**Hand-over after the visit to the garment printers**

The customer supplies small shops that iron printed transfers onto shirts and flat goods. They want a hand-operated bench heat press. We plan on 10,000 a year.

**Work**
- Prints up to 340 x 340 mm, on shirts with seams and on boards up to 25 mm thick.
- At least 1.3 kN over the hot face, with no more than 150 N at the handle. The handle must stay where it is left, both shut and open.
- For loading, the hot face must lift at least 25 mm off the bare table surface and then move completely clear of the table. Operators guide it by hand and need a hold that they can touch.
- About 150 pressings a day, 250 days a year, for five years.

**Heat**
- From 20 to 200 °C within 8 minutes; adjustable up to 220 °C.
- A countdown of up to 10 minutes with an audible end.
- If the heat control fails with the heater on, the press must cut itself off.
- 230 V, at most 8 A, so that two presses can share a 16 A circuit. The shops use cords with an IEC C13 connector, and the press must take these.

**Place**
- Dry indoor workshop, on an ordinary bench, not bolted down. It must not tip, wherever the hot part stands.
- Shut, it may take 500 mm of width and 700 mm of depth. 
- One person carries it to the bench: 25 kg at most.

The designer's answer:

## What the print asks of the frame

A 340 mm print with a margin gives a hot face of 380 x 380 mm. I aim for 1.5 kN, above the 1.3 kN asked. The column must stand behind the head: half the cover (199 mm) and half the column's sleeve (28.5 mm) fit in an offset of 254 mm with 26.5 mm free.

There are three load cases:
- **Normal:** 1.52 kN x 254 mm = 387 N·m in the column.
- **Springs at their stop:** 1.96 kN, 498 N·m.
- **Forced shut with 150 N at the grip:** about 2.8 kN by estimate, 711 N·m.

## Getting the heat out of the way

| Choice | Option | Verdict |
|---|---|---|
| Opening | Rear hinge | Hot face stays above the hands. On a 25 mm board, a hinge 254 mm back leaves it 380 x 25/254 = 37 mm out of parallel |
| | Sliding table | Needs 380 mm in front, where the operator stands; the runners carry the pressing force |
| | **Head swinging on a column** | Table stays fixed, head stays parallel |
| Force | Hand screw | With a 5 mm lead, nine turns each way per shirt |
| | Rack and pinion | 150 N is enough on a pinion of 19 mm radius, but a catch must hold 1.5 kN |
| | **Toggle** | Leverage rises as the load does; locks past centre |
| Hot plate | Solid, 12 mm | 4.7 kg: 9.7 minutes to 200 °C before losses |
| | **Thin and ribbed** | About 2.7 kg |

## A column that bends little

The column is a 39.94 mm steel bar. Normal stress is 387 N·m / 6,255 mm³ = 62 MPa, and 114 MPa when forced. A 30 mm bar would see 268 MPa when forced, above the 235 MPa yield of S235.

A 165 mm sleeve, pressed into the arm, turns and slides on the column. An M12 screw, captive in the arm, runs in the column's top and sets the height: 8 mm down and 34 mm up from the nominal position. The fall takes up pad wear and the give of frame and pads. A wave washer's drag makes the screw turn with the arm, so a swing does not lose the setting; a quarter turn shifts the arm by 1.75/4 = 0.44 mm, and swinging back restores it. A hand screw locks the sleeve, and its tip in a waist of the column ends the rise.

At 90° of swing the head still covers a rear corner of the table, so a sprung catch in the sleeve drops into a groove of the column at 150°, to either side. The grooves are 52 mm long and serve all 42 mm of height setting. On a bench 2° out of level the overhang of about 18 N·m turns the arm with 0.6 N·m; the catch's 60 N, on 45° flanks at a radius of 20 mm, hold 1.2 N·m. The grooves raise the column's stress by about 3%.

## A toggle that stays at both ends

A 22 mm crank and 45 mm links give a 43.9 mm stroke. Shut, the lever rests on a stop 3° past centre, so the springs hold it. Open, it rests 5° past the upper centre, held by the head's weight and two wave washers.

The grip is 197 mm from the pivot. The torque peaks near 12.3 N·m, which makes 62 N without friction or frame give; with both I estimate 90 N. The links bow outward by 7.5 mm to pass the 15 mm fork. Each is 5 x 15 mm: 762 N x 7.5 mm / 62.5 mm³ gives 91 MPa of bending, plus 10 MPa of compression.

## Even pressure over a seam

Six springs on a 52 mm radius stand between the plunger's plate and the head, and each can yield by itself. At 36.3 N/mm and 7 mm of compression they give 6 x 254 N = 1.52 kN. A millimetre of shirt changes this by at most 0.22 kN. After 2 mm more, the plunger's stud lands on the disc, with 2.5 mm left before the coils close.

A 12 mm silicone sponge pad over a 10 mm silicone mat lets seams sink in.

## Heat in, and heat kept from the hand

Two 700 W tubes are cast into the platen: 1,400 W, or 6.1 A, against the 7 A rating of the head's plug. A thermocouple and triac hold the temperature. If the triac sticks on, a thermostat opens at 260 °C, and behind it a fuse at 280 °C.

Felt covers the platen's back. The plastic cover stands on ceramic pillars and slides in slots as the platen grows. A lined opening through each side ridge is the hold for swinging the head.

## Making 10,000 a year

This volume justifies dies and moulds for the complex shapes.

| Pieces | Material | Process and what it asks |
|---|---|---|
| Base, table, arm | Aluminium A380 | Die-cast; draft, ribs, walls mostly 4 to 4.5 mm; bores machined |
| Platen | Aluminium A380 | Die-cast round the tubes; 0.8 mm stock on the face, milled, PTFE-coated |
| Clamp body | Cast steel | Investment-cast; guide and pivot holes reamed |
| Column, sleeve | Steel S235 | Sawn, turned; column grooved and ground, sleeve honed |
| Plunger | 11SMnPb30 | Turned, milled, ground, plated |
| Lever, links, spring plate, disc | Steel S355 | Blanked; links bent; lever and link holes reamed |
| Bracket | Steel S235 | Blanked |
| Rivets, height screw | C10C | Cold-formed |
| Springs | Spring steel | Coiled |
| Cover, pockets, handle | PA6-GF30 (cover V0) | Moulded; draft, walls near 2 to 3 mm |
| Case and back; knob | ABS V0; ABS | Moulded; slides for the case's side holes |
| Grip | TPE | Moulded over the handle |
| Pads; felt; panel | Silicone; glass-fibre felt; PC | Die-cut |
| Keypad | Silicone | Compression-moulded |
| Boards | FR4 | Etched and soldered |

Bought parts include the heating tubes, thermostat, fuse, thermocouple, catch, buzzer, ceramic pillars, C14 inlet, switch, 7 A breaker, head connector, feet and fasteners.

## Order of assembly

1. Fit feet and column to the base, with a gauge to turn the column's grooves toward the table, then the table and its pads.
2. Press the sleeve into the arm, fit the height screw, wind the arm down onto the column and screw in the catch.
3. Fit thermostat, fuse, thermocouple and earth to the platen, draw their leads up through the felt, connect the heating tubes and add the cover.
4. Rivet the toggle in the clamp body; add spring plate, springs and disc.
5. Bolt the clamp to the arm, and the disc to the platen with two bolts.
6. Build the controller, mount it on the arm's bracket and plug in the head.

## Check against the brief

| Target | Verdict |
|---|---|
| 340 mm print | Met: 380 mm face |
| Seams | To be tested |
| 25 mm boards | Met: 34 mm of rise |
| 1.3 kN | To be tested: 1.52 kN calculated, with the knob about 3.4 mm below nominal for frame and pad give |
| 150 N at the handle | To be tested: estimate 90 N |
| Handle stays put | Past centre at both ends; holding when open to be tested |
| 25 mm lift | Met: 43.9 − 6 (slack in the spring mount) = 37.9 mm; 29.9 mm at the lowest setting |
| Clear of the table | Met at 150° of swing: the cover's nearest corner is 208 mm behind the table's centre, the table's edge 190 mm |
| Touchable hold | To be tested hot |
| Five years, 187,500 pressings | Missed by estimate: the springs last 280,000 at 1.5 kN, but 45,000 if always run to their stop, which the knob allows. Springs with a lower stress, and the room for them, must be worked out and tested before release |
| 200 °C in 8 minutes | To be tested: 2.85 kJ/K x 180 K = 513 kJ; less a mean loss of 0.22 kW, the two 700 W tubes need 513 kJ / 1.18 kW = 7.2 minutes. Two of 600 W would need about 8.7 |
| 220 °C | To be tested |
| Countdown | To be tested: a three-digit readout shows up to 999 s; a buzzer on the back of the control board sounds the end |
| Cut-off | Provided twice; to be tested at 1.4 kW |
| 8 A, C13 cord | Met: 6.1 A; C14 inlet |
| No tipping | To be tested: least margin estimated at 62 mm, at 90° |
| 500 x 700 mm shut | Met: 398 x 604 mm |
| 25 kg | Met by estimate: about 20 kg, which leaves 5 kg for the stronger castings; to be weighed |

I accept these weak spots, except where a change is named:
- Clearing the table fully takes bench space behind. A hand laying out a shirt could be burnt at the table's rear corner if the head is left short of the catch at 150°. I don't accept this: a guard at the platen's rim, or a spring that carries the arm on to the catch, has yet to be designed and isn't in the model. The catch's hold, and its wear over five years, are to be tested.
- There is no home detent, so the operator lines up the head by eye.
- Swung to the left, the head brings the controller over the table. Its inlet then stands 68 mm inside the table's rear edge, and the hot face could later close on a mains cord left on the pads. The instructions and a label on the arm must therefore say to swing to the right, where the controller stays behind the table; the cord's run there is to be tested.
- On its way over, the handle reaches 357 + 34 + 197 + 12 = 600 mm above the bench at the highest setting, so a shelf over the press must hang higher.
- Forced shut with 150 N, base and arm are estimated to just reach yield at single corners. A casting could crack beside the operator's hands, so these corners must come a third below yield, and this is missed. The thicker walls and larger radii for it still have to be worked out, at some cost in weight. The model below lacks them, which holds up its release.
- Without the sponge pad the force falls to about 0.4 kN.
- Mains and sensor share one plug, so the 5 V side is earthed and is not a safety low-voltage circuit.

design.py (build123d, millimetres) builds the pieces and their assembly, and ends with product, the parts list, where each made piece names the folder of its shop programs. Its other words: bodies: what moves as one, the first standing still; joins: how the copies of a body hold; joints: a tree, each at 0 in the pose drawn; after: joints that move first; holds_by: the pair that keeps a setting, or hand, or load; stops: copies that meet at the end of a range; loops: pins that close a linkage; couples: gears, screws, belts and cables; followers: pushed along until they touch; springs: their two ends; cables: drawn only; order: each copy with the way it comes from, and how far; show: about six seconds of the product at work; set: formed after fitting; comes_out: pulls right out; carries: the load of its use; yearly: how many are made in a year; spec: the ratings, loads, sizes and flows of such a product. Part 1 of 2:

FILE: design.py
"""Swing-away heat press with a toggle lever, a floating head and a controller, drawn locked shut."""
from functools import cache
from math import asin, atan2, cos, hypot, radians, sin, sqrt, tan

from build123d import *


# Frame and table. The press axis is x = y = 0; a name that ends in _Z is a height over the floor.
PLATEN, PLATEN_R, COLUMN_Y = 380, 6, 254
BASE_Z, BASE_H, BASE_WALL, BASE_BACK = 6, 20, 4.5, 405  # the rear lobes reach back under the head when it is swung right round
BASE_PLAN = [(0, -102, 110), (52, -118, 50), (84, -161, 25), (169, -161, 36), (169, -76, 25), (118, -15, 80), (118, 150, 80), (169, 215, 30), (169, 292, 70), (126, BASE_BACK, 30)]
BASE_RIBS, PEDESTAL_RIBS = (10, 130), (0, 110)
SOCKET_BRACE, SOCKET_ROOT = 70, 3  # two ribs cross under the socket and lead the column's moment into the pedestal's walls
FEET = [(s * x, y) for x, y in ((140, -120), (148, 270), (106, 382)) for s in (1, -1)]
FOOT_D, FOOT_H, FOOT_SEAT = 24, 12, 6
PEDESTAL_H, PEDESTAL_WALL, PEDESTAL_PLAN = 72, 4.5, [(78, -78, 20), (78, 80, 200), (46, 302, 42)]
SOCKET_TOP, SOCKET_FLOOR, SOCKET_UNDER, SOCKET_WALL, SOCKET_SEAT = 126, 36, 30, 6.5, 74
TABLE_Z, TABLE_H, TABLE_RIM, TABLE_WALL = BASE_Z + PEDESTAL_H, 24, 13, 4
TABLE_BOSS, TABLE_RIB, RIB_TIP, TABLE_THREAD, TABLE_SINK = 55, 125, 2.6, 17, 13.6  # the table is screwed down from above, under its pads
TABLE_SCREWS = [(a * TABLE_BOSS, b * TABLE_BOSS) for a in (1, -1) for b in (1, -1)]
MAT_T, PAD_T = 10, 12

# Column and arm
BORE, COLUMN_D, COLUMN_L, SPIGOT_D, SPIGOT_L, LEAD_IN = 40, 39.94, 261, 34, 18, 1.5
WAIST_D = 36  # the lock screw's tip runs in it and ends the rise of the arm
FOOT_THREAD, TOP_THREAD = (20, 26), (56, 62)  # in the column's ends: tapped, drilled
COLUMN_Z = BASE_Z + SOCKET_FLOOR
SLEEVE_D, SLEEVE_Z, SLEEVE_L = 57, 140, 165
SEAT_D, SEAT_L, SEAT_TIGHT = 56, 60, 0.06
ARM_Z, ARM_H, ARM_R, ARM_NOSE_W, ARM_WALL, NOSE_Y = 208, 129, 35.5, 33.5, 4, 30
ARM_LOWER = [(-230, 73), (-104, 70, 150), (-62, 63, 22), (-47, 8, 6), (0, 0, 100), (45, 0)]
ARM_UPPER = [(-230, ARM_H), (-104, 124), (45, 102)]
CREST_H, CREST_R, CREST_TIP = 130, 27, (-180, 11)
SEAT_FROM, THRUST_T, NOSE_POCKET, NOSE_BOSS = SLEEVE_Z + SLEEVE_L - SEAT_L - ARM_Z, 5, 11, 16
PAD_X, PAD_W, PAD_H, PAD_SCREWS = 38, 15, 66, (16, 59)
LOCK_Z, LOCK_L, LOCK_TURNS, LOCK_HOLE = 238, 25, 9, 13  # sleeve lock; its hole in the arm lets the sleeve be pressed in 4 degrees off
CATCH_Z, CATCH_D, CATCH_L, CATCH_NOSE, CATCH_DEPTH, CATCH_SWING = 170, 12, 22, 8, 1.5, (150, -150)  # its nose drops into a groove of the column when the head is clear of the table
KNOB_Z, KNOB_D, KNOB_H, KNOB_SKIRT, KNOB_NECK, KNOB_LOBES = ARM_Z + CREST_H, 63, 37, 13, 23, 7
SPINDLE_D, SPINDLE_PITCH, SPINDLE_L, SPINDLE_PLAIN, SPINDLE_HEAD, SPINDLE_HEAD_L = 12, 1.75, 80, 9, 16, 33
SPINDLE_HOLE, WASHER_T, COLLAR_NUT_H, ARM_RIBS = 12.2, 2.5, 14.4, (-95, -150)
UNDER_CREST_Z, WAVE_GAP = KNOB_Z - WASHER_T - THRUST_T, 0.9  # a wave washer's drag makes the screw swing with the arm, so that the height stays set
COLLAR_NUT_Z = UNDER_CREST_Z - WASHER_T - WAVE_GAP
LOWER, RAISE = SLEEVE_Z - BASE_Z - SOCKET_TOP, 34  # the fall takes up the give of frame and pads, and the pads' wear; the sleeve ends it on the socket

# Toggle. A: the lever's pivot; B: the links on the lever; C: the links on the plunger.
A_Z, CRANK, LINK_L, PAST_LOCK, PAST_TOP, HORN = 357, 22, 45, 3, 5, 25  # HORN: the slope of the fork's floor
SWEEP = 180 + PAST_LOCK + PAST_TOP
B_Y, B_Z = CRANK * sin(radians(PAST_LOCK)), A_Z - CRANK * cos(radians(PAST_LOCK))
C_Z = B_Z - sqrt(LINK_L**2 - B_Y**2)
PIVOT, TENON, RIVET_PLAY, RIVET_HEAD, RIVET_TAIL, RIVET_H = 8.1, 6.1, 0.1, 10.5, 9.5, 2  # holes for the rivets' shoulders and tenons
LEVER_T, EYE_R, CHEEK_R, FORK_W = 6, 8, 7.5, 15
FRICTION_GAP = 0.7  # beside the lever two DIN 137 wave washers are pressed nearly flat; their drag of 0.9 N m and the stop past centre keep the raised handle up
LINK_PLAY, HEAD_GAP = 0.6, 0.3  # the links' end play takes up the scatter of the lever's plate; the pivot rivet's head stands clear, so that only its shoulder seats
FORK_GAP, LINK_GAP = LEVER_T + 2 * FRICTION_GAP, LEVER_T + LINK_PLAY
LINK_T, LINK_W, LINK_BOW, LINK_BEND_R, LINK_BEND, LINK_FLAT = 5, 15, 7.5, 5, 45, 4.7
CHEEK_T, LINK_HOLES = (FORK_W - FORK_GAP) / 2, ((0, PIVOT), (LINK_L, TENON))
GUIDE_Z, GUIDE_L, GUIDE_D, GUIDE_BORE = 246, 30, 24, 14
FLANGE_W, FLANGE_T, FLANGE_Z, FLANGE_H = 63, 6, 280, 57
CLAMP_BOLTS = [(x, z) for z in (289, 328) for x in (21, -21)]
PLUNGER_D, STUD_D, STUD_L, TONGUE_L, TONGUE_TOP = 13.95, 10, 25, 16, 7
HANDLE_DIP, HANDLE_T, NECK_FROM, TANG_L, GRIP_AT = 36, 16, 50, 108, 184
HANDLE_PLAN = [(9.5, NECK_FROM, 3), (15, 114, 8), (58, 143, 16), (58, GRIP_AT), (46, GRIP_AT), (46, 150, 7), (0, 123, 10)]
HANDLE_CORE = [(5.3, 53.5), (7.3, 53.5), (12.7, 115.3, 8), (55.5, 144.3, 13), (55.5, 175.5), (48.5, 175.5), (48.5, 148.6, 9), (1.2, 120.8), (1.2, 110.5), (5.3, 110.5)]  # cored from below
BAR_D, GRIP_D, GRIP_L, GRIP_RIBS, GRIP_PITCH = 18, 24, 70, 17, 3.2

# Floating head
PLATEN_Z = TABLE_Z + TABLE_H + MAT_T + PAD_T
PLATE_T, DISC_T, DISC_D, DISC_Z, SPRING_R, LOBE_R, WAIST_R = 5, 4, 146, 167, 52, 10, 47
NOTCH_R, NOTCH_AT = 20, 64.5  # the disc's notches clear the cover's screws, so that two bolts free the head
SPRING_D, SPRING_WIRE, SPRING_COILS, SPRING_L, SPRING_FREE, FLOAT = 16.5, 2.5, 4, 22, 29, 6
SQUEEZE = PLATE_T + SPRING_L - STUD_L  # what is left of the springs' travel
PLATE_Z, STUD_HOLE, GUIDE_HOLE = DISC_Z + DISC_T + SPRING_L, 10.5, 9
PLUNGER_EYE = C_Z - PLATE_Z - PLATE_T
PLUNGER_L = round(PLUNGER_EYE) + TONGUE_TOP
SPRINGS = [(SPRING_R * cos(radians(a)), SPRING_R * sin(radians(a))) for a in range(30, 360, 60)]
RIM_SCREWS = [(70 * cos(radians(a)), 70 * sin(radians(a))) for a in (30, 150, 210, 330)]
POSTS = [(56, 0), (-56, 0)]
CORNERS = [(a * 180, b * 178) for a in (1, -1) for b in (1, -1)]
PLATEN_T, POST_H, RIDGE_H, STUDS, THERMOSTAT_AT = 4.5, 30, 14, [(0, 150), (0, 110), (0, 40)], (0, 66)
PILLARS, PILLAR_D, PILLAR_L, PILLAR_BOSS = CORNERS + RIM_SCREWS, 10, 25, 15  # steatite pillars carry the cover
RIB_H, RIB_W, RIB_FLAT, CROSS_RIBS, LONG_RIBS = 22, 4.8, 110, (-124, 0, 124), (-53, 53)  # they spread the posts' force over the face
TUBE_D, TUBE_H, TUBE_X, TUBE_PITCH, TUBE_Y, TUBE_END, TUBE_RISE, TUBE_TOP = 6.5, 7, 30, 45, 138, 150, 8, 26
TUBE_ENDS = [(s * (TUBE_X + k * TUBE_PITCH), TUBE_END) for s in (1, -1) for k in (0, 3)]
SADDLES = [(s * (TUBE_X + k * TUBE_PITCH), y) for s in (1, -1) for k in range(4) for y in (-108, -36, 36, 108)]  # where the die cradles the tubes
PLATEN_STOCK, PLATEN_THREADS = 0.8, [(POSTS, POST_H, 8, 19, 24), (STUDS + [THERMOSTAT_AT], RIDGE_H, 4, 8, 10.5), (PILLARS, PILLAR_BOSS, 4, 8, 10.5)]
WOOL, WOOL_T, WOOL_HOLE, LEAD_HOLES = 378, 12, 15, [(0, 134), (0, 92)]  # the felt grips the posts and their spacers
WOOL_HOLES = [(at, WOOL_HOLE) for at in POSTS + LEAD_HOLES] + [(at, 12) for at in RIM_SCREWS] + [(at, 20) for at in TUBE_ENDS]
TAPE_W, TAPE_T = 25, 5  # glass-fibre tape shields the cover's skirt from the platen's rim
COVER_Z, COVER, COVER_R, COVER_WALL, COVER_DRAFT = 129, 398, 16, 3, 1.5
DECK, CREST, CREST_END, RIDGE_IN, RIDGE_OUT, SIDE_H = DISC_Z - COVER_Z, 80, 53, 141, 168, 39.5
SCOOP = {5: 0.06, 6: 0.2, 7: 0.31, 8: 0.33}  # toward its ends the ridge's outer slope is hollowed, by this part of its height at each eighth of the way
OPENING_R, WELL_D, COVER_GLAND = 61, 12, (-154, 38)  # the gland is in the end of the left ridge, above the felt
SHOULDER_D, SHOULDER_L, GROWTH = 5.5, 3.2, 1.5  # the cover's shoulder screws slide outward in slots as the hot platen grows
POCKET_GAP, BARBS, BARB_H, BARB_END = 0.2, (35, -35), 0.6, 138
POCKET_Y, POCKET_SILL, POCKET_TOP, POCKET_LONG, POCKET_SHORT, POCKET_WALL, POCKET_DRAFT = -14, 42.5, 75.5, 96, 76, 2, 0.7

# Controller. Its own frame lies on the lower edge of the sloping face: y up the face, z out of it.
CASE_X, CASE_W, CASE_WALL, CASE_LEAN = 107, 110, 2.5, 35
CASE_FRONT, CASE_BACK, CASE_BOTTOM, CASE_KNEE, CASE_FACE, CASE_BACK_TOP = 236, 346, 210, 254, 105, 332
CASE = Location((CASE_X, CASE_FRONT, CASE_KNEE), (90 - CASE_LEAN, 0, 0))
CORNER_R, GATE_RELIEF, GATE_RELIEF_W, GATE_RELIEF_H = 14, 0.6, 16, 4  # at the case's rear corner its left wall is relieved for the gate's vestige on the back's edge
BACK_GATE = (CASE.inverse() * Pos(CASE_X, CASE_BACK - CORNER_R, CASE_BOTTOM + CORNER_R)).position - (0, 0, CORNER_R)
CASE_SCREWS = [(254, 217), (304, 217), (339, 232), (339, 306)]
CASE_MOUNTS, EARTH_AT, INSERT_D, INSERT_L = [(300, 229), (300, 274), (326, 250)], (307, 246), 5, 12  # a brass insert through the wall earths the frame
SOCKET_AT, ROCKER_AT, BREAKER_AT = (79, 232), (305, 238), (327, 269)
SOCKET_HOLE, ROCKER_CUT = 16.2, (22, 28)  # for a 16 mm circular connector and a standard two-pole rocker switch
INLET_CUT, VENT_W, VENT_L = (27.4, 19.8), 2.5, 26.5  # for an IEC 60320 C14 inlet
INLET_AT, VENTS = (105, 238), [(CASE_X + 7 * k, 300) for k in range(-4, 5)]
PANEL_AT, PANEL_W, PANEL_H, PANEL_T = (-13.5, 50), 67, 86, 0.5
DISPLAYS, DISPLAY_W, DISPLAY_H = [(-13.5, 69.5), (-13.5, 39.5)], 41, 22
LAMPS = [(-13.5 + 16 * k, 21) for k in (-1, 0, 1)]
BUZZER_AT = (0, 28)  # on the control board's back, below the power board
KEYS, KEY_W, KEY_H = [(33.5, 23.5 + 20 * k) for k in range(4)], 21, 12.5
BOARD_DEPTH, BOARD_T, BOARD_GAP = 9, 1.6, 12
CONTROL_BOARD, POWER_BOARD = (-50, 4, 50, 103), (-38, 48, 49, 103)
LINK_PADS, SENSOR_PADS, EARTH_PAD = ((-45, 27), (42, 78)), (-30, 10), (42, 87)
MAINS_PADS = {"L": (-30, 86), "N": (-30, 78.38), "heater N": (-18, 72), "heater L": (-18, 64.38)}
LOW_BOSSES, HIGH_BOSSES = [(-44, 9), (33, 9)], [(-44, 53), (15, 53), (-44, 98), (33, 98)]
POWER_HOLES = [(-x, y) for x, y in HIGH_BOSSES]
BRACKET_T, LUG_T, LUG_HOLE, LUG_CORES, TAG_T = 4, 9.2, 7.7, (0, -4.6), 0.5
VOLTS, WATTS = 230, 1400

TAP_DRILL, CLEAR = {4: 3.3, 5: 4.2, 6: 5, 8: 6.8, 12: 10.2}, {4: 4.5, 5: 5.5, 6: 6.6, 8: 9, 12: 13}
UP, DOWN = (Align.CENTER, Align.CENTER, Align.MIN), (Align.CENTER, Align.CENTER, Align.MAX)


def outline(points):
    """A flat face through corners (x, y) or (x, y, radius)."""
    anticlockwise = sum(a[0] * b[1] - a[1] * b[0] for a, b in zip(points, points[1:] + points[:1])) > 0
    face = Face(Wire.make_polygon([p[:2] for p in (points if anticlockwise else points[::-1])]))
    for x, y, r in (p for p in points if len(p) == 3):
        face = face.fillet_2d(r, [face.vertices().sort_by_distance((x, y, 0))[0]])
    return face


def both_sides(half):
    """The corners of a half outline, and their mirror images about x = 0."""
    return half + [(-p[0], *p[1:]) for p in half[::-1] if p[0]]


def drafted(face, z0, z1, draft, inset=0):
    """A prism on a face, which narrows from z0 toward z1."""
    with BuildPart() as prism:
        with BuildSketch(Plane.XY.offset(z0)):
            add(face)
            if inset:
                offset(amount=-inset)
        extrude(amount=z1 - z0, taper=draft)
    return prism.part


def rounded(solid, r):
    """With the edges of its top face rounded."""
    return solid.fillet(r, solid.faces().sort_by(Axis.Z)[-1].edges())


def level_edges(solid, z):
    return solid.edges().filter_by(Plane.XY).filter_by_position(Axis.Z, z - 0.01, z + 0.01)


def pin(at, d, z0, z1, draft=0):
    """A boss, a core pin or a hole along z, d across at z0; with draft it narrows toward z1."""
    plane, length = Plane((*at, z0), z_dir=(0, 0, z1 - z0)), abs(z1 - z0)
    return Solid.make_cone(d / 2, d / 2 - length * tan(radians(draft)), length, plane) if draft else Solid.make_cylinder(d / 2, length, plane)


def rod(at, way, d, length):
    return Solid.make_cylinder(d / 2, length, Plane(at, z_dir=way))


def slot(a, b, width):
    """A face with round ends about the points a and b."""
    with BuildSketch() as face:
        SlotCenterPoint(((a[0] + b[0]) / 2, (a[1] + b[1]) / 2), b, width)
    return face.sketch


def tapped(at, way, d, thread, drilled):
    """A blind tapped hole."""
    return rod(at, way, d, thread) + rod(at, way, TAP_DRILL[d], drilled)


def across(face, half, plane=Plane.YZ):
    """A side profile drawn out to both sides."""
    with BuildPart() as prism:
        with BuildSketch(plane):
            add(face)
        extrude(amount=half, both=True)
    return prism.part


def square(size, r):
    return outline(both_sides([(size / 2, -size / 2, r), (size / 2, size / 2, r)]))


# ---- Frame and table

def make_base(machined=True):
    plan, pedestal, column = outline(both_sides(BASE_PLAN)), outline(both_sides(PEDESTAL_PLAN)), (0, COLUMN_Y)
    under, roof = BASE_H - BASE_WALL, PEDESTAL_H - PEDESTAL_WALL
    with BuildPart() as room:
        add(rounded(drafted(plan, 0, under, 3, BASE_WALL), 3.5))
        for x, y in FEET:  # foot bosses and their ribs
            add(pin((x, y), 12, BASE_H, FOOT_H - BASE_Z, 3), mode=Mode.SUBTRACT)
            add(drafted(slot((x, y), (x * 0.2, y + 75 if y < 0 else min(y - 50, COLUMN_Y + 20)), 4.5), BASE_H, FOOT_H - BASE_Z + 1, 3), mode=Mode.SUBTRACT)
        for y in BASE_RIBS:
            add(drafted(slot((-170, y), (170, y), 4.5), BASE_H, 4, 3), mode=Mode.SUBTRACT)
        add(rounded(drafted(pedestal, 0, roof, 2, PEDESTAL_WALL), 3))
        for ends in [((0, -90), (0, BASE_BACK))] + [((-90, y), (90, y)) for y in PEDESTAL_RIBS] + [(column, (x, COLUMN_Y + s * SOCKET_BRACE)) for x in (90, -90) for s in (-1, 1)]:
            add(drafted(slot(*ends, 5), roof + 1, SOCKET_FLOOR - 3, 1.3), mode=Mode.SUBTRACT)
        add(pin(column, BORE + 2 * SOCKET_WALL + 1, roof + 1, SOCKET_UNDER, 1.6), mode=Mode.SUBTRACT)
        add([pin(at, 13.5, roof + 1, PEDESTAL_H - TABLE_THREAD, 3) for at in TABLE_SCREWS], mode=Mode.SUBTRACT)
    with BuildPart() as base:
        add(rounded(drafted(plan, 0, BASE_H, 3), 7))
        add(rounded(drafted(pedestal, 0, PEDESTAL_H, 2), 6))
        add(pin(column, BORE + 2 * SOCKET_WALL + 1, roof, SOCKET_TOP, 1))
        for z, r in ((BASE_H, 2), (PEDESTAL_H, SOCKET_ROOT)):
            fillet([e for f in base.faces().filter_by(Plane.XY).filter_by_position(Axis.Z, z - 1, z + 1) for w in f.inner_wires() for e in w.edges()], r)
        add(room.part, mode=Mode.SUBTRACT)
        fillet(level_edges(base, roof), 1)
        add([pin(column, BORE - 0.6, SOCKET_TOP, SOCKET_FLOOR, 0.8), pin(column, BORE + 2, SOCKET_TOP, SOCKET_TOP - 4, 30)], mode=Mode.SUBTRACT)
        if machined:
            add(pin(column, BORE, SOCKET_TOP, SOCKET_TOP - SOCKET_SEAT), mode=Mode.SUBTRACT)
            add(pin(column, CLEAR[12], SOCKET_TOP, 0), mode=Mode.SUBTRACT)
        add([pin(at, 6, PEDESTAL_H, 0) if machined else pin(at, 4.8, PEDESTAL_H, PEDESTAL_H - TABLE_THREAD + 2, 2.5) for at in TABLE_SCREWS], mode=Mode.SUBTRACT)
        add([pin(at, 4, BASE_H, 0) if machined else pin(at, 3.1, FOOT_H - BASE_Z, BASE_H, 1.2) for at in FEET], mode=Mode.SUBTRACT)
    return base.part


def make_table(machined=True):
    rim, under = TABLE_H - TABLE_RIM, TABLE_H - TABLE_WALL
    lines = [1.5 - PLATEN / 2, -TABLE_RIB, -TABLE_BOSS, TABLE_BOSS, TABLE_RIB, PLATEN / 2 - 1.5]
    spans = [(a + RIB_TIP / 2, b - RIB_TIP / 2) for a, b in zip(lines, lines[1:])]
    with BuildPart() as table:
        with BuildSketch(Plane.XY.offset(rim + 2)):  # the ribs deepen toward the middle
            Rectangle(PLATEN - 5, PLATEN - 5)
        with BuildSketch(Plane.XY.offset(1)):
            Rectangle(3 * TABLE_BOSS, 3 * TABLE_BOSS)
        loft(ruled=True)
        add(drafted(square(PLATEN, PLATEN_R), rim, TABLE_H, 1.5))
        pockets = [drafted(outline([(x0, y0, 2.5), (x1, y0, 2.5), (x1, y1, 2.5), (x0, y1, 2.5)]), 0, under, 2.2) for x0, x1 in spans for y0, y1 in spans]
        add([rounded(pocket, 1.5) for pocket in pockets], mode=Mode.SUBTRACT)
        add([pin(at, 15, under + 1, 0, 2.2) for at in TABLE_SCREWS])
        add([pin(at, CLEAR[6], 0, TABLE_H) + pin(at, TABLE_SINK, TABLE_H, TABLE_H - 4, 45) if machined else pin(at, 6, 0, TABLE_H - 3, 2) for at in TABLE_SCREWS], mode=Mode.SUBTRACT)
    return table.part


def make_pad(thickness):
    with BuildPart() as pad:
        extrude(square(PLATEN, PLATEN_R), thickness)
    return pad.part


def make_silicone_mat():
    return make_pad(MAT_T)


def make_foam_pad():
    return make_pad(PAD_T)


# ---- Column and arm

WAIST_FROM, WAIST_TO = LOCK_Z - COLUMN_Z - LOWER - 5, LOCK_Z - COLUMN_Z + RAISE + 4

def make_column():
    r, waist = COLUMN_D / 2, WAIST_D / 2
    with BuildPart() as column:
        with BuildSketch(Plane.XZ):
            Polygon((0, 0), (SPIGOT_D / 2, 0), (SPIGOT_D / 2, SPIGOT_L), (r - LEAD_IN, SPIGOT_L), (r, SPIGOT_L + LEAD_IN), (r, WAIST_FROM - LEAD_IN), (r - LEAD_IN, WAIST_FROM),
                    (waist, WAIST_FROM), (waist, WAIST_TO), (r, WAIST_TO), (r, COLUMN_L - LEAD_IN), (r - LEAD_IN, COLUMN_L), (0, COLUMN_L), align=None)
        revolve(axis=Axis.Z)
        add([tapped((0, 0, 0), (0, 0, 1), 12, *FOOT_THREAD), tapped((0, 0, COLUMN_L), (0, 0, -1), SPINDLE_D, *TOP_THREAD)], mode=Mode.SUBTRACT)
        groove, low, high = r + CATCH_NOSE / 2 - CATCH_DEPTH, CATCH_Z - COLUMN_Z - LOWER - 5, CATCH_Z - COLUMN_Z + RAISE + 5
        add([pin((-groove * sin(radians(a)), groove * cos(radians(a))), CATCH_NOSE, low, high) for a in CATCH_SWING], mode=Mode.SUBTRACT)
    return column.part


def make_sleeve():
    with BuildPart() as sleeve:
        Cylinder(SLEEVE_D / 2, SLEEVE_L - SEAT_L, align=UP)
        Cylinder((SEAT_D + SEAT_TIGHT) / 2, SLEEVE_L, align=UP)
        chamfer(sleeve.edges().filter_by(GeomType.CIRCLE).sort_by(Axis.Z)[-1], 1)
        Hole(BORE / 2)
        add([rod((0, 0, z - SLEEVE_Z), (0, 1, 0), d, SLEEVE_D) for z, d in ((LOCK_Z, 8), (CATCH_Z, CATCH_D))], mode=Mode.SUBTRACT)
    return sleeve.part

def arm_form(inset=0):
    """The arm's outer shape, about the column; with an inset, the room in it."""
    nose = NOSE_Y - COLUMN_Y + (inset and NOSE_POCKET)
    with BuildSketch() as plan:
        with BuildLine():
            back = ThreePointArc((ARM_R, 0), (0, ARM_R), (-ARM_R, 0))
            Polyline(back @ 1, (-ARM_NOSE_W, nose - 5), (ARM_NOSE_W, nose - 5), back @ 0)
        make_face()
    with BuildSketch() as side:
        with BuildLine():
            upper = ThreePointArc(*[(y, z - inset) for y, z in ARM_UPPER])
            Polyline(upper @ 1, (ARM_UPPER[-1][0], -1), (ARM_UPPER[0][0], -1), upper @ 0)
        make_face()
    with BuildSketch() as ridge:
        lean = asin((CREST_R - CREST_TIP[1]) / -CREST_TIP[0])
        with BuildLine():
            ends = [[(s * r * cos(lean), y - r * sin(lean)) for s in (1, -1)] for y, r in ((0, CREST_R), CREST_TIP)]
            ThreePointArc(ends[0][0], (0, CREST_R), ends[0][1])
            ThreePointArc(ends[1][0], (0, CREST_TIP[0] - CREST_TIP[1]), ends[1][1])
            Line(ends[0][0], ends[1][0])
            Line(ends[0][1], ends[1][1])
        make_face()
    with BuildPart() as form:
        add(drafted(plan.sketch, 0, ARM_H + 1, 1, inset))
        add(across(side.sketch, 50), mode=Mode.INTERSECT)
        fillet([e for e in form.faces().sort_by(Axis.Z)[-1].edges() if e.center().Y > nose], 1.5 if inset else 2.5)
        add(rounded(drafted(ridge.sketch, 98, CREST_H - inset, 2, inset - 1), 1.5 if inset else 3))
        split(bisect_by=Plane((0, nose + inset, ARM_LOWER[0][1]), z_dir=(0, 1, -tan(radians(0.8 if inset else 0)))))
    return form.part


def under_arm():
    """All that lies below the arm's lower edge."""
    return across(outline([(-300, ARM_LOWER[0][1]), *ARM_LOWER[1:-1], (100, 0), (100, -60), (-300, -60)]), 120)


def nose_pocket():
    """The hollow in the arm's nose, between the four bolt bosses."""
    low, high = CLAMP_BOLTS[0][1] - ARM_Z, CLAMP_BOLTS[-1][1] - ARM_Z
    r = NOSE_BOSS / 2
    x = CLAMP_BOLTS[0][0] - r
    half = [(x, low - 3.5, 2), (x, low + r, r), (28, low + r, 2), (28, high - r, 2), (x, high - r, r), (x, high + 3.5, 2)]
    return Plane.XZ.offset(COLUMN_Y - NOSE_Y) * drafted(outline(both_sides(half)), 0, -NOSE_POCKET, 2.6)


def nose_cores():
    """The cored leads of the clamp's bolt holes."""
    return [Plane.XZ.offset(COLUMN_Y - NOSE_Y) * pin((x, z - ARM_Z), 6.6, 0, -13, 2) for x, z in CLAMP_BOLTS]


def pad_pocket():
    return Plane.YZ.offset(PAD_X) * drafted(slot((0, 38), (0, 49), 7), 0, -4, 3)


def pad_cores():
    return [Plane.YZ.offset(PAD_X) * pin((0, z), 4, 0, -depth, 2.5) for z, depth in zip(PAD_SCREWS, (4, 8))]


def make_arm(machined=True):
    nose, seat_top, inside = NOSE_Y - COLUMN_Y, SEAT_FROM + SEAT_L + 1, arm_form(ARM_WALL)
    with BuildPart() as room:
        add(inside)
        add(drafted(outline(both_sides([(45, -16.5), (45, 45)])), ARM_H, SEAT_FROM, 0.7), mode=Mode.SUBTRACT)
        add(pin((0, 0), SEAT_D + 9, ARM_H, SEAT_FROM, 0.7), mode=Mode.SUBTRACT)
        add([drafted(slot((-40, y), (40, y), 4.6), ARM_H, 88, 1.5) for y in ARM_RIBS], mode=Mode.SUBTRACT)
    with BuildPart() as arm:
        add(arm_form())
        add(Pos(PAD_X - 7) * Rot(0, 90, 0) * drafted(outline([(1, -PAD_W / 2), (1, PAD_W / 2), (-PAD_H, PAD_W / 2, 3), (-PAD_H, -PAD_W / 2, 3)]), 0, 7, 3))
        add([under_arm(), room.part, nose_pocket(), pad_pocket()], mode=Mode.SUBTRACT)
        add(pin((0, 0), SEAT_D - 0.6, SEAT_FROM - 1, seat_top, 0.8), mode=Mode.SUBTRACT)
        add(inside & pin((0, 0), SEAT_D - 2.4, seat_top, CREST_H, 0.8), mode=Mode.SUBTRACT)
        add(pin((0, 0), 31, CREST_H - 2, CREST_H - WASHER_T - THRUST_T, 10))  # the thrust washers' seat
        add(pin((0, 0), 25, CREST_H, CREST_H - WASHER_T, 6), mode=Mode.SUBTRACT)
        add([rod((x, nose, z - ARM_Z), (0, 1, 0), 8, 20) for x, z in CLAMP_BOLTS] if machined else nose_cores() + pad_cores(), mode=Mode.SUBTRACT)
        if machined:
            add(pin((0, 0), SEAT_D, SEAT_FROM - 1, seat_top - 0.5), mode=Mode.SUBTRACT)
            add(pin((0, 0), SPINDLE_HOLE, seat_top, ARM_H), mode=Mode.SUBTRACT)
            add(rod((0, 0, LOCK_Z - ARM_Z), (0, 1, 0), LOCK_HOLE, 40), mode=Mode.SUBTRACT)
            add([rod((PAD_X, 0, z), (-1, 0, 0), 5, 15) for z in PAD_SCREWS], mode=Mode.SUBTRACT)
    return arm.part


def make_height_screw():
    with BuildPart() as screw:
        Cylinder(SPINDLE_HEAD / 2, SPINDLE_HEAD_L, align=UP)  # knurled where the knob is moulded on
        Cylinder(SPINDLE_D / 2, SPINDLE_L, align=DOWN)
        chamfer(screw.edges().sort_by(Axis.Z)[0], 1)
    return screw.part


def star(d, lobes, flute_r, depth):
    with BuildSketch() as plan:
        Circle(d / 2)
        with PolarLocations(d / 2 + flute_r - depth, lobes, 20):
            Circle(flute_r, mode=Mode.SUBTRACT)
        fillet(plan.vertices(), d / 14)
    return plan.sketch


def make_knob():
    plan, wall = star(KNOB_D, KNOB_LOBES, 7, 3.5), 2.5
    with BuildPart() as knob:
        for inset, mode in ((0, Mode.ADD), (wall, Mode.SUBTRACT)):
            with BuildSketch(Plane.XZ) as dome:
                with BuildLine():
                    crown = TangentArc((0, KNOB_H - inset), (KNOB_D / 2 + 1, KNOB_H - 4 - inset), tangent=(1, 0))
                    Polyline(crown @ 1, (KNOB_D / 2 + 1, 0), (0, 0), crown @ 0)
                make_face()
            cap = revolve(axis=Axis.Z, mode=Mode.PRIVATE) & drafted(plan, KNOB_SKIRT, KNOB_H + 1, 1.5, inset)
            add(cap if inset else rounded(cap, 2), mode=mode)
        add(pin((0, 0), KNOB_NECK + 1, KNOB_H - 2, 0.2, 1))
        add(make_height_screw(), mode=Mode.SUBTRACT)
    return knob.part


# ---- Toggle

def make_clamp_body(machined=True):
    """About the plunger's axis, z = 0 at the lever's pivot."""
    stop, back, guide, flange = B_Y + EYE_R, NOSE_Y - FLANGE_T, GUIDE_Z - A_Z, FLANGE_Z - A_Z
    with BuildPart() as body:
        with BuildSketch(Plane.XZ.offset(-NOSE_Y)):
            with Locations((0, flange + FLANGE_H / 2)):
                RectangleRounded(FLANGE_W, FLANGE_H, 5)
        extrude(amount=FLANGE_T)
        web = [(-CHEEK_R, -CHEEK_R, CHEEK_R - 0.1), (-CHEEK_R, CHEEK_R, CHEEK_R - 0.1), (15.5, CHEEK_R, 12), (back + 3, flange + FLANGE_H - 1), (back + 3, flange), (16, guide + 6, 10), (stop, guide + 3), (stop, -CHEEK_R, 2.5)]
        cheeks = across(outline(web), FORK_W / 2)
        add(cheeks.fillet(2, [e for f in cheeks.faces().filter_by(Axis.X) for e in f.edges() if e.center().Y < back]))
        with BuildSketch(Plane.XZ):
            with BuildLine():
                barrel = ThreePointArc((GUIDE_D / 2 - 1.5, guide), (GUIDE_D / 2, guide + 16), (GUIDE_D / 2, guide + GUIDE_L))
                Polyline(barrel @ 1, (0, guide + GUIDE_L), (0, guide), barrel @ 0)
            make_face()
        revolve(axis=Axis.Z)
        add([fork_slot(), pin((0, 0), GUIDE_BORE - (0 if machined else 1.5), guide, guide + GUIDE_L + 0.5)], mode=Mode.SUBTRACT)
        if machined:
            add([rod((0, 0, 0), (1, 0, 0), PIVOT, FORK_W), rod((0, 0, 0), (-1, 0, 0), TENON, FORK_W)], mode=Mode.SUBTRACT)
            add([rod((x, back, z - A_Z), (0, 1, 0), CLEAR[8], FLANGE_T) for x, z in CLAMP_BOLTS], mode=Mode.SUBTRACT)
    return body.part


def fork_slot():
    """The gap between the cheeks; its floor stops the raised lever."""
    stop = B_Y + EYE_R
    floor = lambda y: (y, y * tan(radians(HORN)) - EYE_R / cos(radians(HORN)))
    return across(outline([(-12, -12), (stop, -12), floor(stop), floor(NOSE_Y), (NOSE_Y, 60), (-12, 60)]), FORK_GAP / 2)


def lever_outline():
    """About the pivot, as it stands locked. The horn lands on the fork's floor when the lever is up."""
    b = Vector(B_Y, B_Z - A_Z)
    along = lambda u, v: tuple(b + Vector(-u, v).rotate(Axis.Z, HANDLE_DIP))[:2]
    raised = lambda u, v: tuple(Vector(u, v).rotate(Axis.Z, SWEEP + HORN))[:2]
    lug = lambda u, v: tuple(Vector(u, v).rotate(Axis.Z, PAST_LOCK))[:2]
    with BuildSketch() as lever:
        add(outline([(*raised(17, -EYE_R), 3), (*lug(EYE_R, EYE_R * tan(radians(90 + PAST_TOP + HORN) / 2)), EYE_R), (*lug(EYE_R, -CRANK - 4.3), EYE_R), (*along(NECK_FROM - 6, -5.6), 30), (*along(TANG_L - 14, -4), 20),
                     (*along(TANG_L, -5.5), 3), (*along(TANG_L, 5.5), 3), (*along(TANG_L - 14, 4), 20), (*along(NECK_FROM - 6, 5.6), 30), (*along(11, 9.5), 8)]))
    return lever.face()


def make_lever():
    with BuildPart() as lever:
        extrude(lever_outline(), LEVER_T)
        with Locations((0, 0), (B_Y, B_Z - A_Z)):
            Hole(PIVOT / 2)
    return lever.part


def link_side(beyond=0):
    """The link seen edge on, between its holes at x = 0 and x = LINK_L; it bows out round the fork."""
    jog = LINK_BOW / tan(radians(LINK_BEND))
    start = LINK_FLAT + (LINK_BEND_R + LINK_T / 2) * tan(radians(LINK_BEND / 2))
    faces = []
    for h, r0, r1 in ((0, LINK_BEND_R + LINK_T, LINK_BEND_R), (LINK_T, LINK_BEND_R, LINK_BEND_R + LINK_T)):
        x = start + (LINK_T / 2 - h) * tan(radians(LINK_BEND / 2))
        faces.append([(-LINK_W - beyond, h), (x, h, r0), (x + jog, h + LINK_BOW, r1), (LINK_L - x - jog, h + LINK_BOW, r1), (LINK_L - x, h, r0), (LINK_L + LINK_W + beyond, h)])
    return faces


def make_link():
    """One hole takes a rivet's shoulder and the other a tenon; the left link is turned end for end."""
    inner, outer = link_side()
    with BuildPart() as link:
        add(across(outline(inner + outer[::-1]), LINK_W, Plane.XZ))
        extrude(slot((0, 0), (LINK_L, 0), LINK_W), 20, mode=Mode.INTERSECT)
        for x, d in LINK_HOLES:
            with Locations((x, 0)):
                Hole(d / 2)
    return link.part


def rivet_section(gap, side, tail=0):
    """Half a shoulder rivet through two sides and the gap between them, z = 0 under its head; with a tail, before it is set."""
    shoulder, tenon, end = (PIVOT - RIVET_PLAY) / 2, (TENON - RIVET_PLAY) / 2, -gap - 2 * side
    head = [(0, RIVET_H), (RIVET_HEAD / 2, RIVET_H, 1.6), (RIVET_HEAD / 2, 0), (shoulder, 0), (shoulder, end + side), (tenon, end + side)]
    upset = [(tenon, end), (RIVET_TAIL / 2, end), (RIVET_TAIL / 2, end - RIVET_H, 1.6), (0, end - RIVET_H)]
    return outline(head + ([(tenon, end - tail), (0, end - tail)] if tail else upset))


def make_rivet(gap, side, tail=0):
    """The shoulder bears on the far side, so that setting the tenon leaves the joint free."""
    with BuildPart() as rivet:
        with BuildSketch(Plane.XZ):
            add(rivet_section(gap, side, tail))
        revolve(axis=Axis.Z)
    return rivet.part


def make_pivot_rivet():
    return make_rivet(FORK_GAP + HEAD_GAP, CHEEK_T)


def make_link_rivet():
    return make_rivet(LINK_GAP, LINK_T)


def make_plunger():
    """z = 0 at the shoulder that bears on the spring plate."""
    with BuildPart() as plunger:
        Cylinder(PLUNGER_D / 2, PLUNGER_L, align=UP)
        Cylinder(STUD_D / 2, STUD_L, align=DOWN)
        chamfer(plunger.edges().filter_by(GeomType.CIRCLE).sort_by(Axis.Z)[:: 3], 1)
        with Locations(*[(s * (LEVER_T / 2 + 5), 0, PLUNGER_L) for s in (1, -1)]):
            Box(10, 20, TONGUE_L, align=DOWN, mode=Mode.SUBTRACT)
        add(rod((-10, 0, PLUNGER_EYE), (1, 0, 0), PIVOT, 20), mode=Mode.SUBTRACT)
    return plunger.part


LEVER = Location(Plane((-LEVER_T / 2, 0, A_Z), (0, 1, 0), (1, 0, 0)))
HANDLE = Location((0, B_Y, B_Z), (HANDLE_DIP, 0, 0))


def make_handle():
    """Moulded on the lever's tang: the origin is at B, the stirrup lies along -y."""
    plan, low, roof = outline(both_sides([(p[0], -p[1], *p[2:]) for p in HANDLE_PLAN])), -HANDLE_T / 2, HANDLE_T / 2 - 3
    with BuildPart() as handle:
        upper = drafted(plan, 0, HANDLE_T / 2, 2)
        add(upper.chamfer(1.8, None, [e for e in upper.faces().sort_by(Axis.Z)[-1].edges() if e.center().Y > 1 - GRIP_AT]))
        add(drafted(plan, 0, low, 2))
        add(rod((-50, -GRIP_AT, 0), (1, 0, 0), BAR_D, 100))
        for s in (1, -1):
            knuckle = rod((s * 45.5, -GRIP_AT, 0), (s, 0, 0), BAR_D + 2, 13)
            add(knuckle.fillet(2, knuckle.edges().filter_by(GeomType.CIRCLE)))
        for s in (1, -1):
            add(drafted(outline([(s * p[0], -p[1], *p[2:]) for p in HANDLE_CORE]), low, roof, 0.6), mode=Mode.SUBTRACT)
            add(drafted(slot((-54, s * 3.5 - GRIP_AT), (54, s * 3.5 - GRIP_AT), 4.4), low - 2, roof + 0.5, 0.6), mode=Mode.SUBTRACT)
        add(HANDLE.inverse() * LEVER * make_lever(), mode=Mode.SUBTRACT)
    return handle.part


def make_grip():
    """Moulded over the stirrup's bar, in the handle's frame."""
    swell = lambda x: GRIP_D / 2 - 1.5 * (2 * x / GRIP_L) ** 2
    with BuildPart() as grip:
        with BuildSketch():
            with BuildLine():
                back = ThreePointArc(*[(x, swell(x)) for x in (-GRIP_L / 2, 0, GRIP_L / 2)])
                Polyline(back @ 1, (GRIP_L / 2, 0), (-GRIP_L / 2, 0), back @ 0)
            make_face()
        revolve(axis=Axis.X)
        with BuildSketch(Plane.XY):  # grooves between the ribs, which run out toward the back
            for k in range(GRIP_RIBS):
                x = (k - (GRIP_RIBS - 1) / 2) * GRIP_PITCH
                Polygon((x - 0.3, swell(x) + 0.3), (x + 0.3, swell(x) + 0.3), (x + 1.2, swell(x) + 2.3), (x - 1.2, swell(x) + 2.3), align=None)
        add(Pos(0, 1, 0.2) * revolve(axis=Axis.X, mode=Mode.PRIVATE), mode=Mode.SUBTRACT)
    return Pos(0, -GRIP_AT) * grip.part - make_handle()


# ---- Floating head

def make_spring_plate():
    with BuildPart() as plate:
        with BuildSketch() as plan:
            Circle(SPRING_R + LOBE_R)
            with PolarLocations(WAIST_R + 30, 6):
                Circle(30, mode=Mode.SUBTRACT)
            fillet(plan.vertices(), LOBE_R - 1)
        extrude(amount=PLATE_T)
        Hole(STUD_HOLE / 2)
        with Locations(*SPRINGS):
            Hole(GUIDE_HOLE / 2)
    return plate.part


def make_spring():
    with BuildPart() as spring:
        Cylinder(SPRING_D / 2, SPRING_L, align=UP)
        Hole(SPRING_D / 2 - SPRING_WIRE)
    return spring.part


def make_disc():
    with BuildPart() as disc:
        with BuildSketch() as plan:
            Circle(DISC_D / 2)
            with PolarLocations(NOTCH_AT + NOTCH_R, 6, 30):
                Circle(NOTCH_R, mode=Mode.SUBTRACT)
            fillet(plan.vertices(), 12)
        extrude(amount=DISC_T)
        for places, d in ((SPRINGS, 8), (POSTS, CLEAR[8])):
            with Locations(*places):
                Hole(d / 2)
    return disc.part


def tube_run():
    """The heating tube's four legs in the plane of the platen."""
    x, end = [TUBE_X + k * TUBE_PITCH for k in range(4)], TUBE_END - TUBE_RISE
    with BuildLine() as run:
        Line((x[0], end, TUBE_H), (x[0], -TUBE_Y, TUBE_H))
        for k, s in enumerate((-1, 1, -1)):
            ThreePointArc((x[k], s * TUBE_Y, TUBE_H), (x[k] + TUBE_PITCH / 2, s * (TUBE_Y + TUBE_PITCH / 2), TUBE_H), (x[k + 1], s * TUBE_Y, TUBE_H))
            Line((x[k + 1], s * TUBE_Y, TUBE_H), (x[k + 1], end if k == 2 else -s * TUBE_Y, TUBE_H))
    return run.wire()


TUBES = [Location(), Pos(-2 * TUBE_X - 3 * TUBE_PITCH)]


@cache
def make_heating_tube():
    with BuildPart() as tube:
        with BuildLine() as path:
            add(tube_run())
            for x, y in TUBE_ENDS[:2]:
                rise = TangentArc((x, y - TUBE_RISE, TUBE_H), (x, y, TUBE_H + TUBE_RISE), tangent=(0, 1, 0))
                Line(rise @ 1, (x, y, TUBE_TOP))
        with BuildSketch(Plane((*TUBE_ENDS[0], TUBE_TOP))):
            Circle(TUBE_D / 2)
        sweep(path=path.wire())
        add([pin(at, 4, TUBE_TOP, TUBE_TOP + 7) for at in TUBE_ENDS[:2]])  # M4 terminals
    return tube.part


def rib_section(x, width, top, r):
    """Across a rib of the platen: it flares into the floor."""
    half = [(width / 2 + 4, PLATEN_T - 0.7), (width / 2, PLATEN_T + 0.5, 1.5), (width / 2 - 0.07 * (top - PLATEN_T), top, r)]
    return Pos(x) * outline(both_sides(half))

def make_platen(machined=True):
    plan, half = square(PLATEN, PLATEN_R), PLATEN / 2 - 2
    with BuildPart() as ridge:
        with BuildSketch(Plane.XZ.offset(TUBE_RISE - TUBE_END)):
            add(rib_section(TUBE_X, 13.6, RIDGE_H, 5))
        sweep(path=tube_run())
    with BuildPart() as platen:
        add(drafted(plan, -PLATEN_STOCK, 10, 2))
        add(drafted(plan, 10, PLATEN_T, 4, 3.5), mode=Mode.SUBTRACT)
        fillet(level_edges(platen, PLATEN_T), 1.2)
        add([place * ridge.part for place in TUBES])
        saddle = drafted(outline(both_sides([(9, -3), (9, 3)])), RIDGE_H + 1, TUBE_H + 0.5, 3)
        add([Pos(at) * saddle for at in SADDLES], mode=Mode.SUBTRACT)
        add([drafted(slot((x, y - TUBE_RISE - 1), (x, y), 11.6), 3, 17, 3) for x, y in TUBE_ENDS])
        gable = across(outline(both_sides([(half, 0), (half, 9.5), (RIB_FLAT, RIB_H + 0.5)])), half, Plane.XZ)
        add([Rot(Z=a) * (across(rib_section(at, RIB_W, RIB_H, 1), half) & gable) for a, ribs in ((0, CROSS_RIBS), (90, LONG_RIBS)) for at in ribs])
        add([pin(at, 17, 3, POST_H, 2) for at in POSTS] + [pin(at, 11, 3, top, 3) for places, top, *_ in PLATEN_THREADS[1:] for at in places])
        add([place * make_heating_tube() for place in TUBES], mode=Mode.SUBTRACT)
        for places, top, d, thread, drilled in PLATEN_THREADS:
            add([tapped((*at, top), (0, 0, -1), d, thread, drilled) if machined else pin(at, TAP_DRILL[d] - 0.2, top, top - drilled + 1, 2) for at in places], mode=Mode.SUBTRACT)
        if machined:
            split(bisect_by=Plane.XY)
    return platen.part


def make_insulation():
    with BuildPart() as wool:  # glass-fibre felt
        with BuildSketch():
            edge, x, y = WOOL / 2, CORNERS[0][0] - 7, CORNERS[0][1] - 7
            add(outline(both_sides([(x, -edge, 3), (x, -y, 6), (edge, -y, 3), (edge, y, 3), (x, y, 6), (x, edge, 3)])))
            for at, d in WOOL_HOLES:
                with Locations(at):
                    Circle(d / 2, mode=Mode.SUBTRACT)
        extrude(amount=WOOL_T)
    return wool.part


def chamfer_x(z, inset=0):
    """Where the ridge's outer slope lies at a height."""
    slope = (COVER / 2 - 1 - RIDGE_OUT) / (CREST - SIDE_H)
    return RIDGE_OUT + (CREST - z) * slope - inset * hypot(1, slope)


def ridge_section(inset=0, crest=CREST, scoop=0):
    """Across the cover: a flat deck between two ridges, whose outer slopes may be hollow."""
    top, r, rise, edge = crest - inset, 5 - inset, (crest - DECK) / (CREST - DECK), COVER / 2 + 2
    run, fall = COVER / 2 - 1 - RIDGE_OUT, crest - SIDE_H
    steep, flat = atan2((0.4 + scoop) * fall, 0.4 * run), atan2((0.6 - scoop) * fall, 0.6 * run)
    mean, half = (steep + flat) / 2, (steep - flat) / 2
    x, z = RIDGE_OUT + 0.4 * run - inset * sin(mean) / cos(half), crest - (0.4 + scoop) * fall - inset * cos(mean) / cos(half)
    slope = [(edge, z - (edge - x) * tan(flat)), *([(x, z, 9 / tan(half) + inset)] if scoop else []), (RIDGE_OUT - inset * tan(steep / 2), top, r)]
    return outline(both_sides([(edge, -1), *slope, (RIDGE_IN + inset, top, r), (RIDGE_IN - 13 + 8 * rise + inset, DECK - inset, 6 + 10 * rise + inset)]))

@cache
def cover_form(inset=0):
    """The cover's outer shape; with an inset, the room in it. The ridges fall toward front and back."""
    reach = COVER / 2 + 1
    with BuildPart() as form:
        add(Solid.make_loft([Plane.XZ.offset(reach * k / 8) * ridge_section(inset, CREST - (CREST - CREST_END) * abs(k / 8) ** 5, SCOOP.get(abs(k), 0.005)).outer_wire() for k in range(-8, 9)]))
        add(drafted(square(COVER, COVER_R), 0, CREST + 2, COVER_DRAFT, inset), mode=Mode.INTERSECT)
        if not inset:
            walls = [f for f in form.faces() if f.geom_type != GeomType.BSPLINE and f.center().Z > 1]
            fillet([e for f in walls for e in f.edges() if min(v.Z for v in e.vertices()) > 1], 2)
        with BuildSketch(Plane.XZ):  # the ring round the spring mount
            ring = [(80.5, -1), (81, 2.2, 1), (86, 2.2, 1), (89, -1)] if inset else [(76.5, -1), (78, 3.2, 1), (88, 3.2, 2), (90, 1.5, 1), (95, 1.5, 2), (98, -1)]
            add(outline([(r, DECK - inset + z, *more) for r, z, *more in ring]))
        revolve(axis=Axis.Z)
    return form.part


def tunnel(inset=0):
    """The opening through a ridge; it narrows toward the deck."""
    plan = outline(both_sides([(POCKET_LONG, POCKET_SILL, 9), (POCKET_SHORT, POCKET_TOP, 20)]))
    return Plane.YZ * drafted(plan, COVER / 2 + 1, 120, POCKET_DRAFT, inset)


POCKETS = [Location((0, POCKET_Y, 0), (0, 0, a)) for a in (0, 180)]
COVER_GLAND_AT = Location((COVER_GLAND[0], COVER / 2, 0), (COVER_DRAFT, 0, 0)) * Location((0, 0, COVER_GLAND[1]), (-90, 0, 0))


def outward(at, by):
    return tuple(v * (1 + by / hypot(*at)) for v in at)


def cover_slots():
    return [drafted(slot(outward(at, -0.3), outward(at, GROWTH), SHOULDER_D + 0.5), DECK + 1, DECK - COVER_WALL, 0) for at in PILLARS]


def make_cover():
    under, wells = DECK - COVER_WALL, [outward(at, GROWTH / 2) for at in CORNERS]
    with BuildPart() as cover:
        add(cover_form())
        with BuildPart(mode=Mode.SUBTRACT):
            add(cover_form(COVER_WALL))
            add([pin(at, WELL_D + 6, CREST, under, 1) for at in wells], mode=Mode.SUBTRACT)
        add([place * tunnel() for place in POCKETS], mode=Mode.SUBTRACT)
        add([pin(at, WELL_D + 1, CREST, DECK, 1) for at in wells] + cover_slots(), mode=Mode.SUBTRACT)
        add([pin((0, 0), 2 * OPENING_R, DECK + 1, under - 1, 2)] + [pin(at, 20, DECK + 1, under - 1, 2) for at in POSTS], mode=Mode.SUBTRACT)
        add(COVER_GLAND_AT * pin((0, 0), 16.4, 1, -COVER_WALL - 1), mode=Mode.SUBTRACT)
    return cover.part


BARB_X = chamfer_x(POCKET_SILL, COVER_WALL) - 0.2


def pocket_form():
    """The liner's outer shape. Two rails under its floor butt on the ridge's inner wall and snap behind the outer sill."""
    with BuildPart() as form:
        add(tunnel(POCKET_GAP))
        add(across(ridge_section(), COVER, Plane.XZ), mode=Mode.INTERSECT)
        low = POCKET_SILL + (COVER / 2 + 1 - BARB_X) * tan(radians(POCKET_DRAFT)) - BARB_H
        rail = Plane.YZ * drafted(outline(both_sides([(3, low), (3, low + 2.6)])), BARB_X, BARB_END, POCKET_DRAFT)
        add([Pos(0, y) * rail for y in BARBS])
    return form.part


def make_pocket():
    """The liner of the right ridge, in the cover's frame."""
    with BuildPart() as pocket:
        add(pocket_form())
        add(tunnel(POCKET_GAP + POCKET_WALL), mode=Mode.SUBTRACT)
    return pocket.part


# ---- Controller

def case_form(inset=0, open_by=0):
    """The controller's outer shape; with an inset, the room in it, which can run on through the back and the bottom."""
    lean, i = radians(CASE_LEAN), inset
    top = (CASE_FRONT + CASE_FACE * sin(lean), CASE_KNEE + CASE_FACE * cos(lean))
    fall = (top[1] - CASE_BACK_TOP) / (CASE_BACK - top[0])
    back, bottom = CASE_BACK + open_by, CASE_BOTTOM - open_by
    with BuildSketch() as side:
        add(outline([(CASE_FRONT, bottom - i), (CASE_FRONT, CASE_KNEE, 7), (*top, 6), (back + i, CASE_BACK_TOP - (open_by + i) * fall), (back + i, bottom - i, CORNER_R + i)]))
        if inset:
            offset(amount=-inset)
    with BuildPart() as form:
        add(CASE.inverse() * Pos(CASE_X) * across(side.sketch, CASE_W))
        add(case_sides(inset), mode=Mode.INTERSECT)
        fillet([e for e in form.edges() if abs(e.center().X) > CASE_W / 2 - 5 and (p := (CASE * Pos(e.center())).position).Z > bottom + 14 and p.Y < back - 1], 3.5 - inset)
    return form.part


def case_sides(inset=0):
    """Between the side walls, which open by half a degree toward the back."""
    return across(outline(both_sides([(CASE_W / 2 - inset + 150 * tan(radians(0.5)), -150), (CASE_W / 2 - inset, 0.01), (CASE_W / 2 - inset, 5)])), 200, Plane.XZ)


def on_side(side, y, z, inset=0):
    """A place on the case's right (1) or left (-1) wall, its z pointing out."""
    p = (CASE.inverse() * Pos(CASE_X, y, z)).position
    return Location((side * (CASE_W / 2 - inset - p.Z * tan(radians(0.5))), p.Y, p.Z), (0, side * 89.5, 0)) * Rot(Z=side * (CASE_LEAN - 90))


SIDE_SCREWS = [on_side(s, *at) for s in (1, -1) for at in CASE_SCREWS]
*MOUNTS, EARTH = [CASE.inverse() * Location((PAD_X + BRACKET_T, y, z), (0, -90, 0)) for y, z in CASE_MOUNTS + [EARTH_AT]]
SOCKET = CASE.inverse() * Location((SOCKET_AT[0], CASE_FRONT, SOCKET_AT[1]), (90, 0, 0))
INLET, *VENT_PLACES = [CASE.inverse() * Location((x, CASE_BACK, z), (-90, 0, 0)) for x, z in [INLET_AT] + VENTS]
ROCKER, BREAKER = on_side(1, *ROCKER_AT), on_side(1, *BREAKER_AT) * Rot(Z=90)


def key_plan(at, more=0):
    reach = (KEY_W - KEY_H) / 2
    return slot((at[0] - reach, at[1]), (at[0] + reach, at[1]), KEY_H + 2 * more)


def panel_plan(more=0):
    return Pos(PANEL_AT) * outline(both_sides([(PANEL_W / 2 + more, s * (PANEL_H / 2 + more), 4) for s in (-1, 1)]))


def window(width, height):
    """A rectangular cut-out through the case's wall."""
    return Solid.make_box(width, height, 4, Plane((-width / 2, -height / 2, -3)))


def face_openings():
    """Readouts, lamps and keys."""
    readouts = [Pos(at) * window(DISPLAY_W + 0.6, DISPLAY_H + 0.6) for at in DISPLAYS]
    return readouts + [pin(at, 5.3, 1, -4) for at in LAMPS] + [drafted(key_plan(at, 0.4), 1, -4, 0) for at in KEYS]


def side_openings(side):
    """Screw holes; on the right also the switch's cut-out and the breaker's hole, on the left the earth insert's."""
    holes = [on_side(side, *at) * pin((0, 0), 3.2, 1, -CASE_WALL - 0.5) for at in CASE_SCREWS]
    return holes + ([ROCKER * window(*ROCKER_CUT), BREAKER * pin((0, 0), 12.2, 1, -3)] if side > 0 else [EARTH * pin((0, 0), INSERT_D, 1, -INSERT_L - 0.5)])


def make_case():
    with BuildPart() as case:
        add(case_form())
        add(case_form(CASE_WALL, 10), mode=Mode.SUBTRACT)
        add([pin(at, 6.5, -1, -BOARD_DEPTH, 1) for at in LOW_BOSSES + HIGH_BOSSES])
        add([pin(at, 2.35, -BOARD_DEPTH, -1.5, 0.5) for at in LOW_BOSSES + HIGH_BOSSES], mode=Mode.SUBTRACT)
        add([place * pin((0, 0), 9.5, -10.5, 0, 1.5) for place in MOUNTS] + [EARTH * pin((0, 0), 10.5, -10.5, 0, 1.5)])
        add([place * pin((0, 0), 3.4, 0, -10.2, 0.5) for place in MOUNTS], mode=Mode.SUBTRACT)
        add(drafted(panel_plan(0.2), -PANEL_T, 1, 0), mode=Mode.SUBTRACT)
        add(face_openings() + side_openings(1) + side_openings(-1), mode=Mode.SUBTRACT)
        add(SOCKET * pin((0, 0), SOCKET_HOLE, 1, -3), mode=Mode.SUBTRACT)
        relief = Solid.make_box(CASE_W, GATE_RELIEF_W, GATE_RELIEF_H + 1, Plane(BACK_GATE - (CASE_W, GATE_RELIEF_W / 2, 1)))
        add(relief & case_sides(CASE_WALL - GATE_RELIEF), mode=Mode.SUBTRACT)
    return case.part
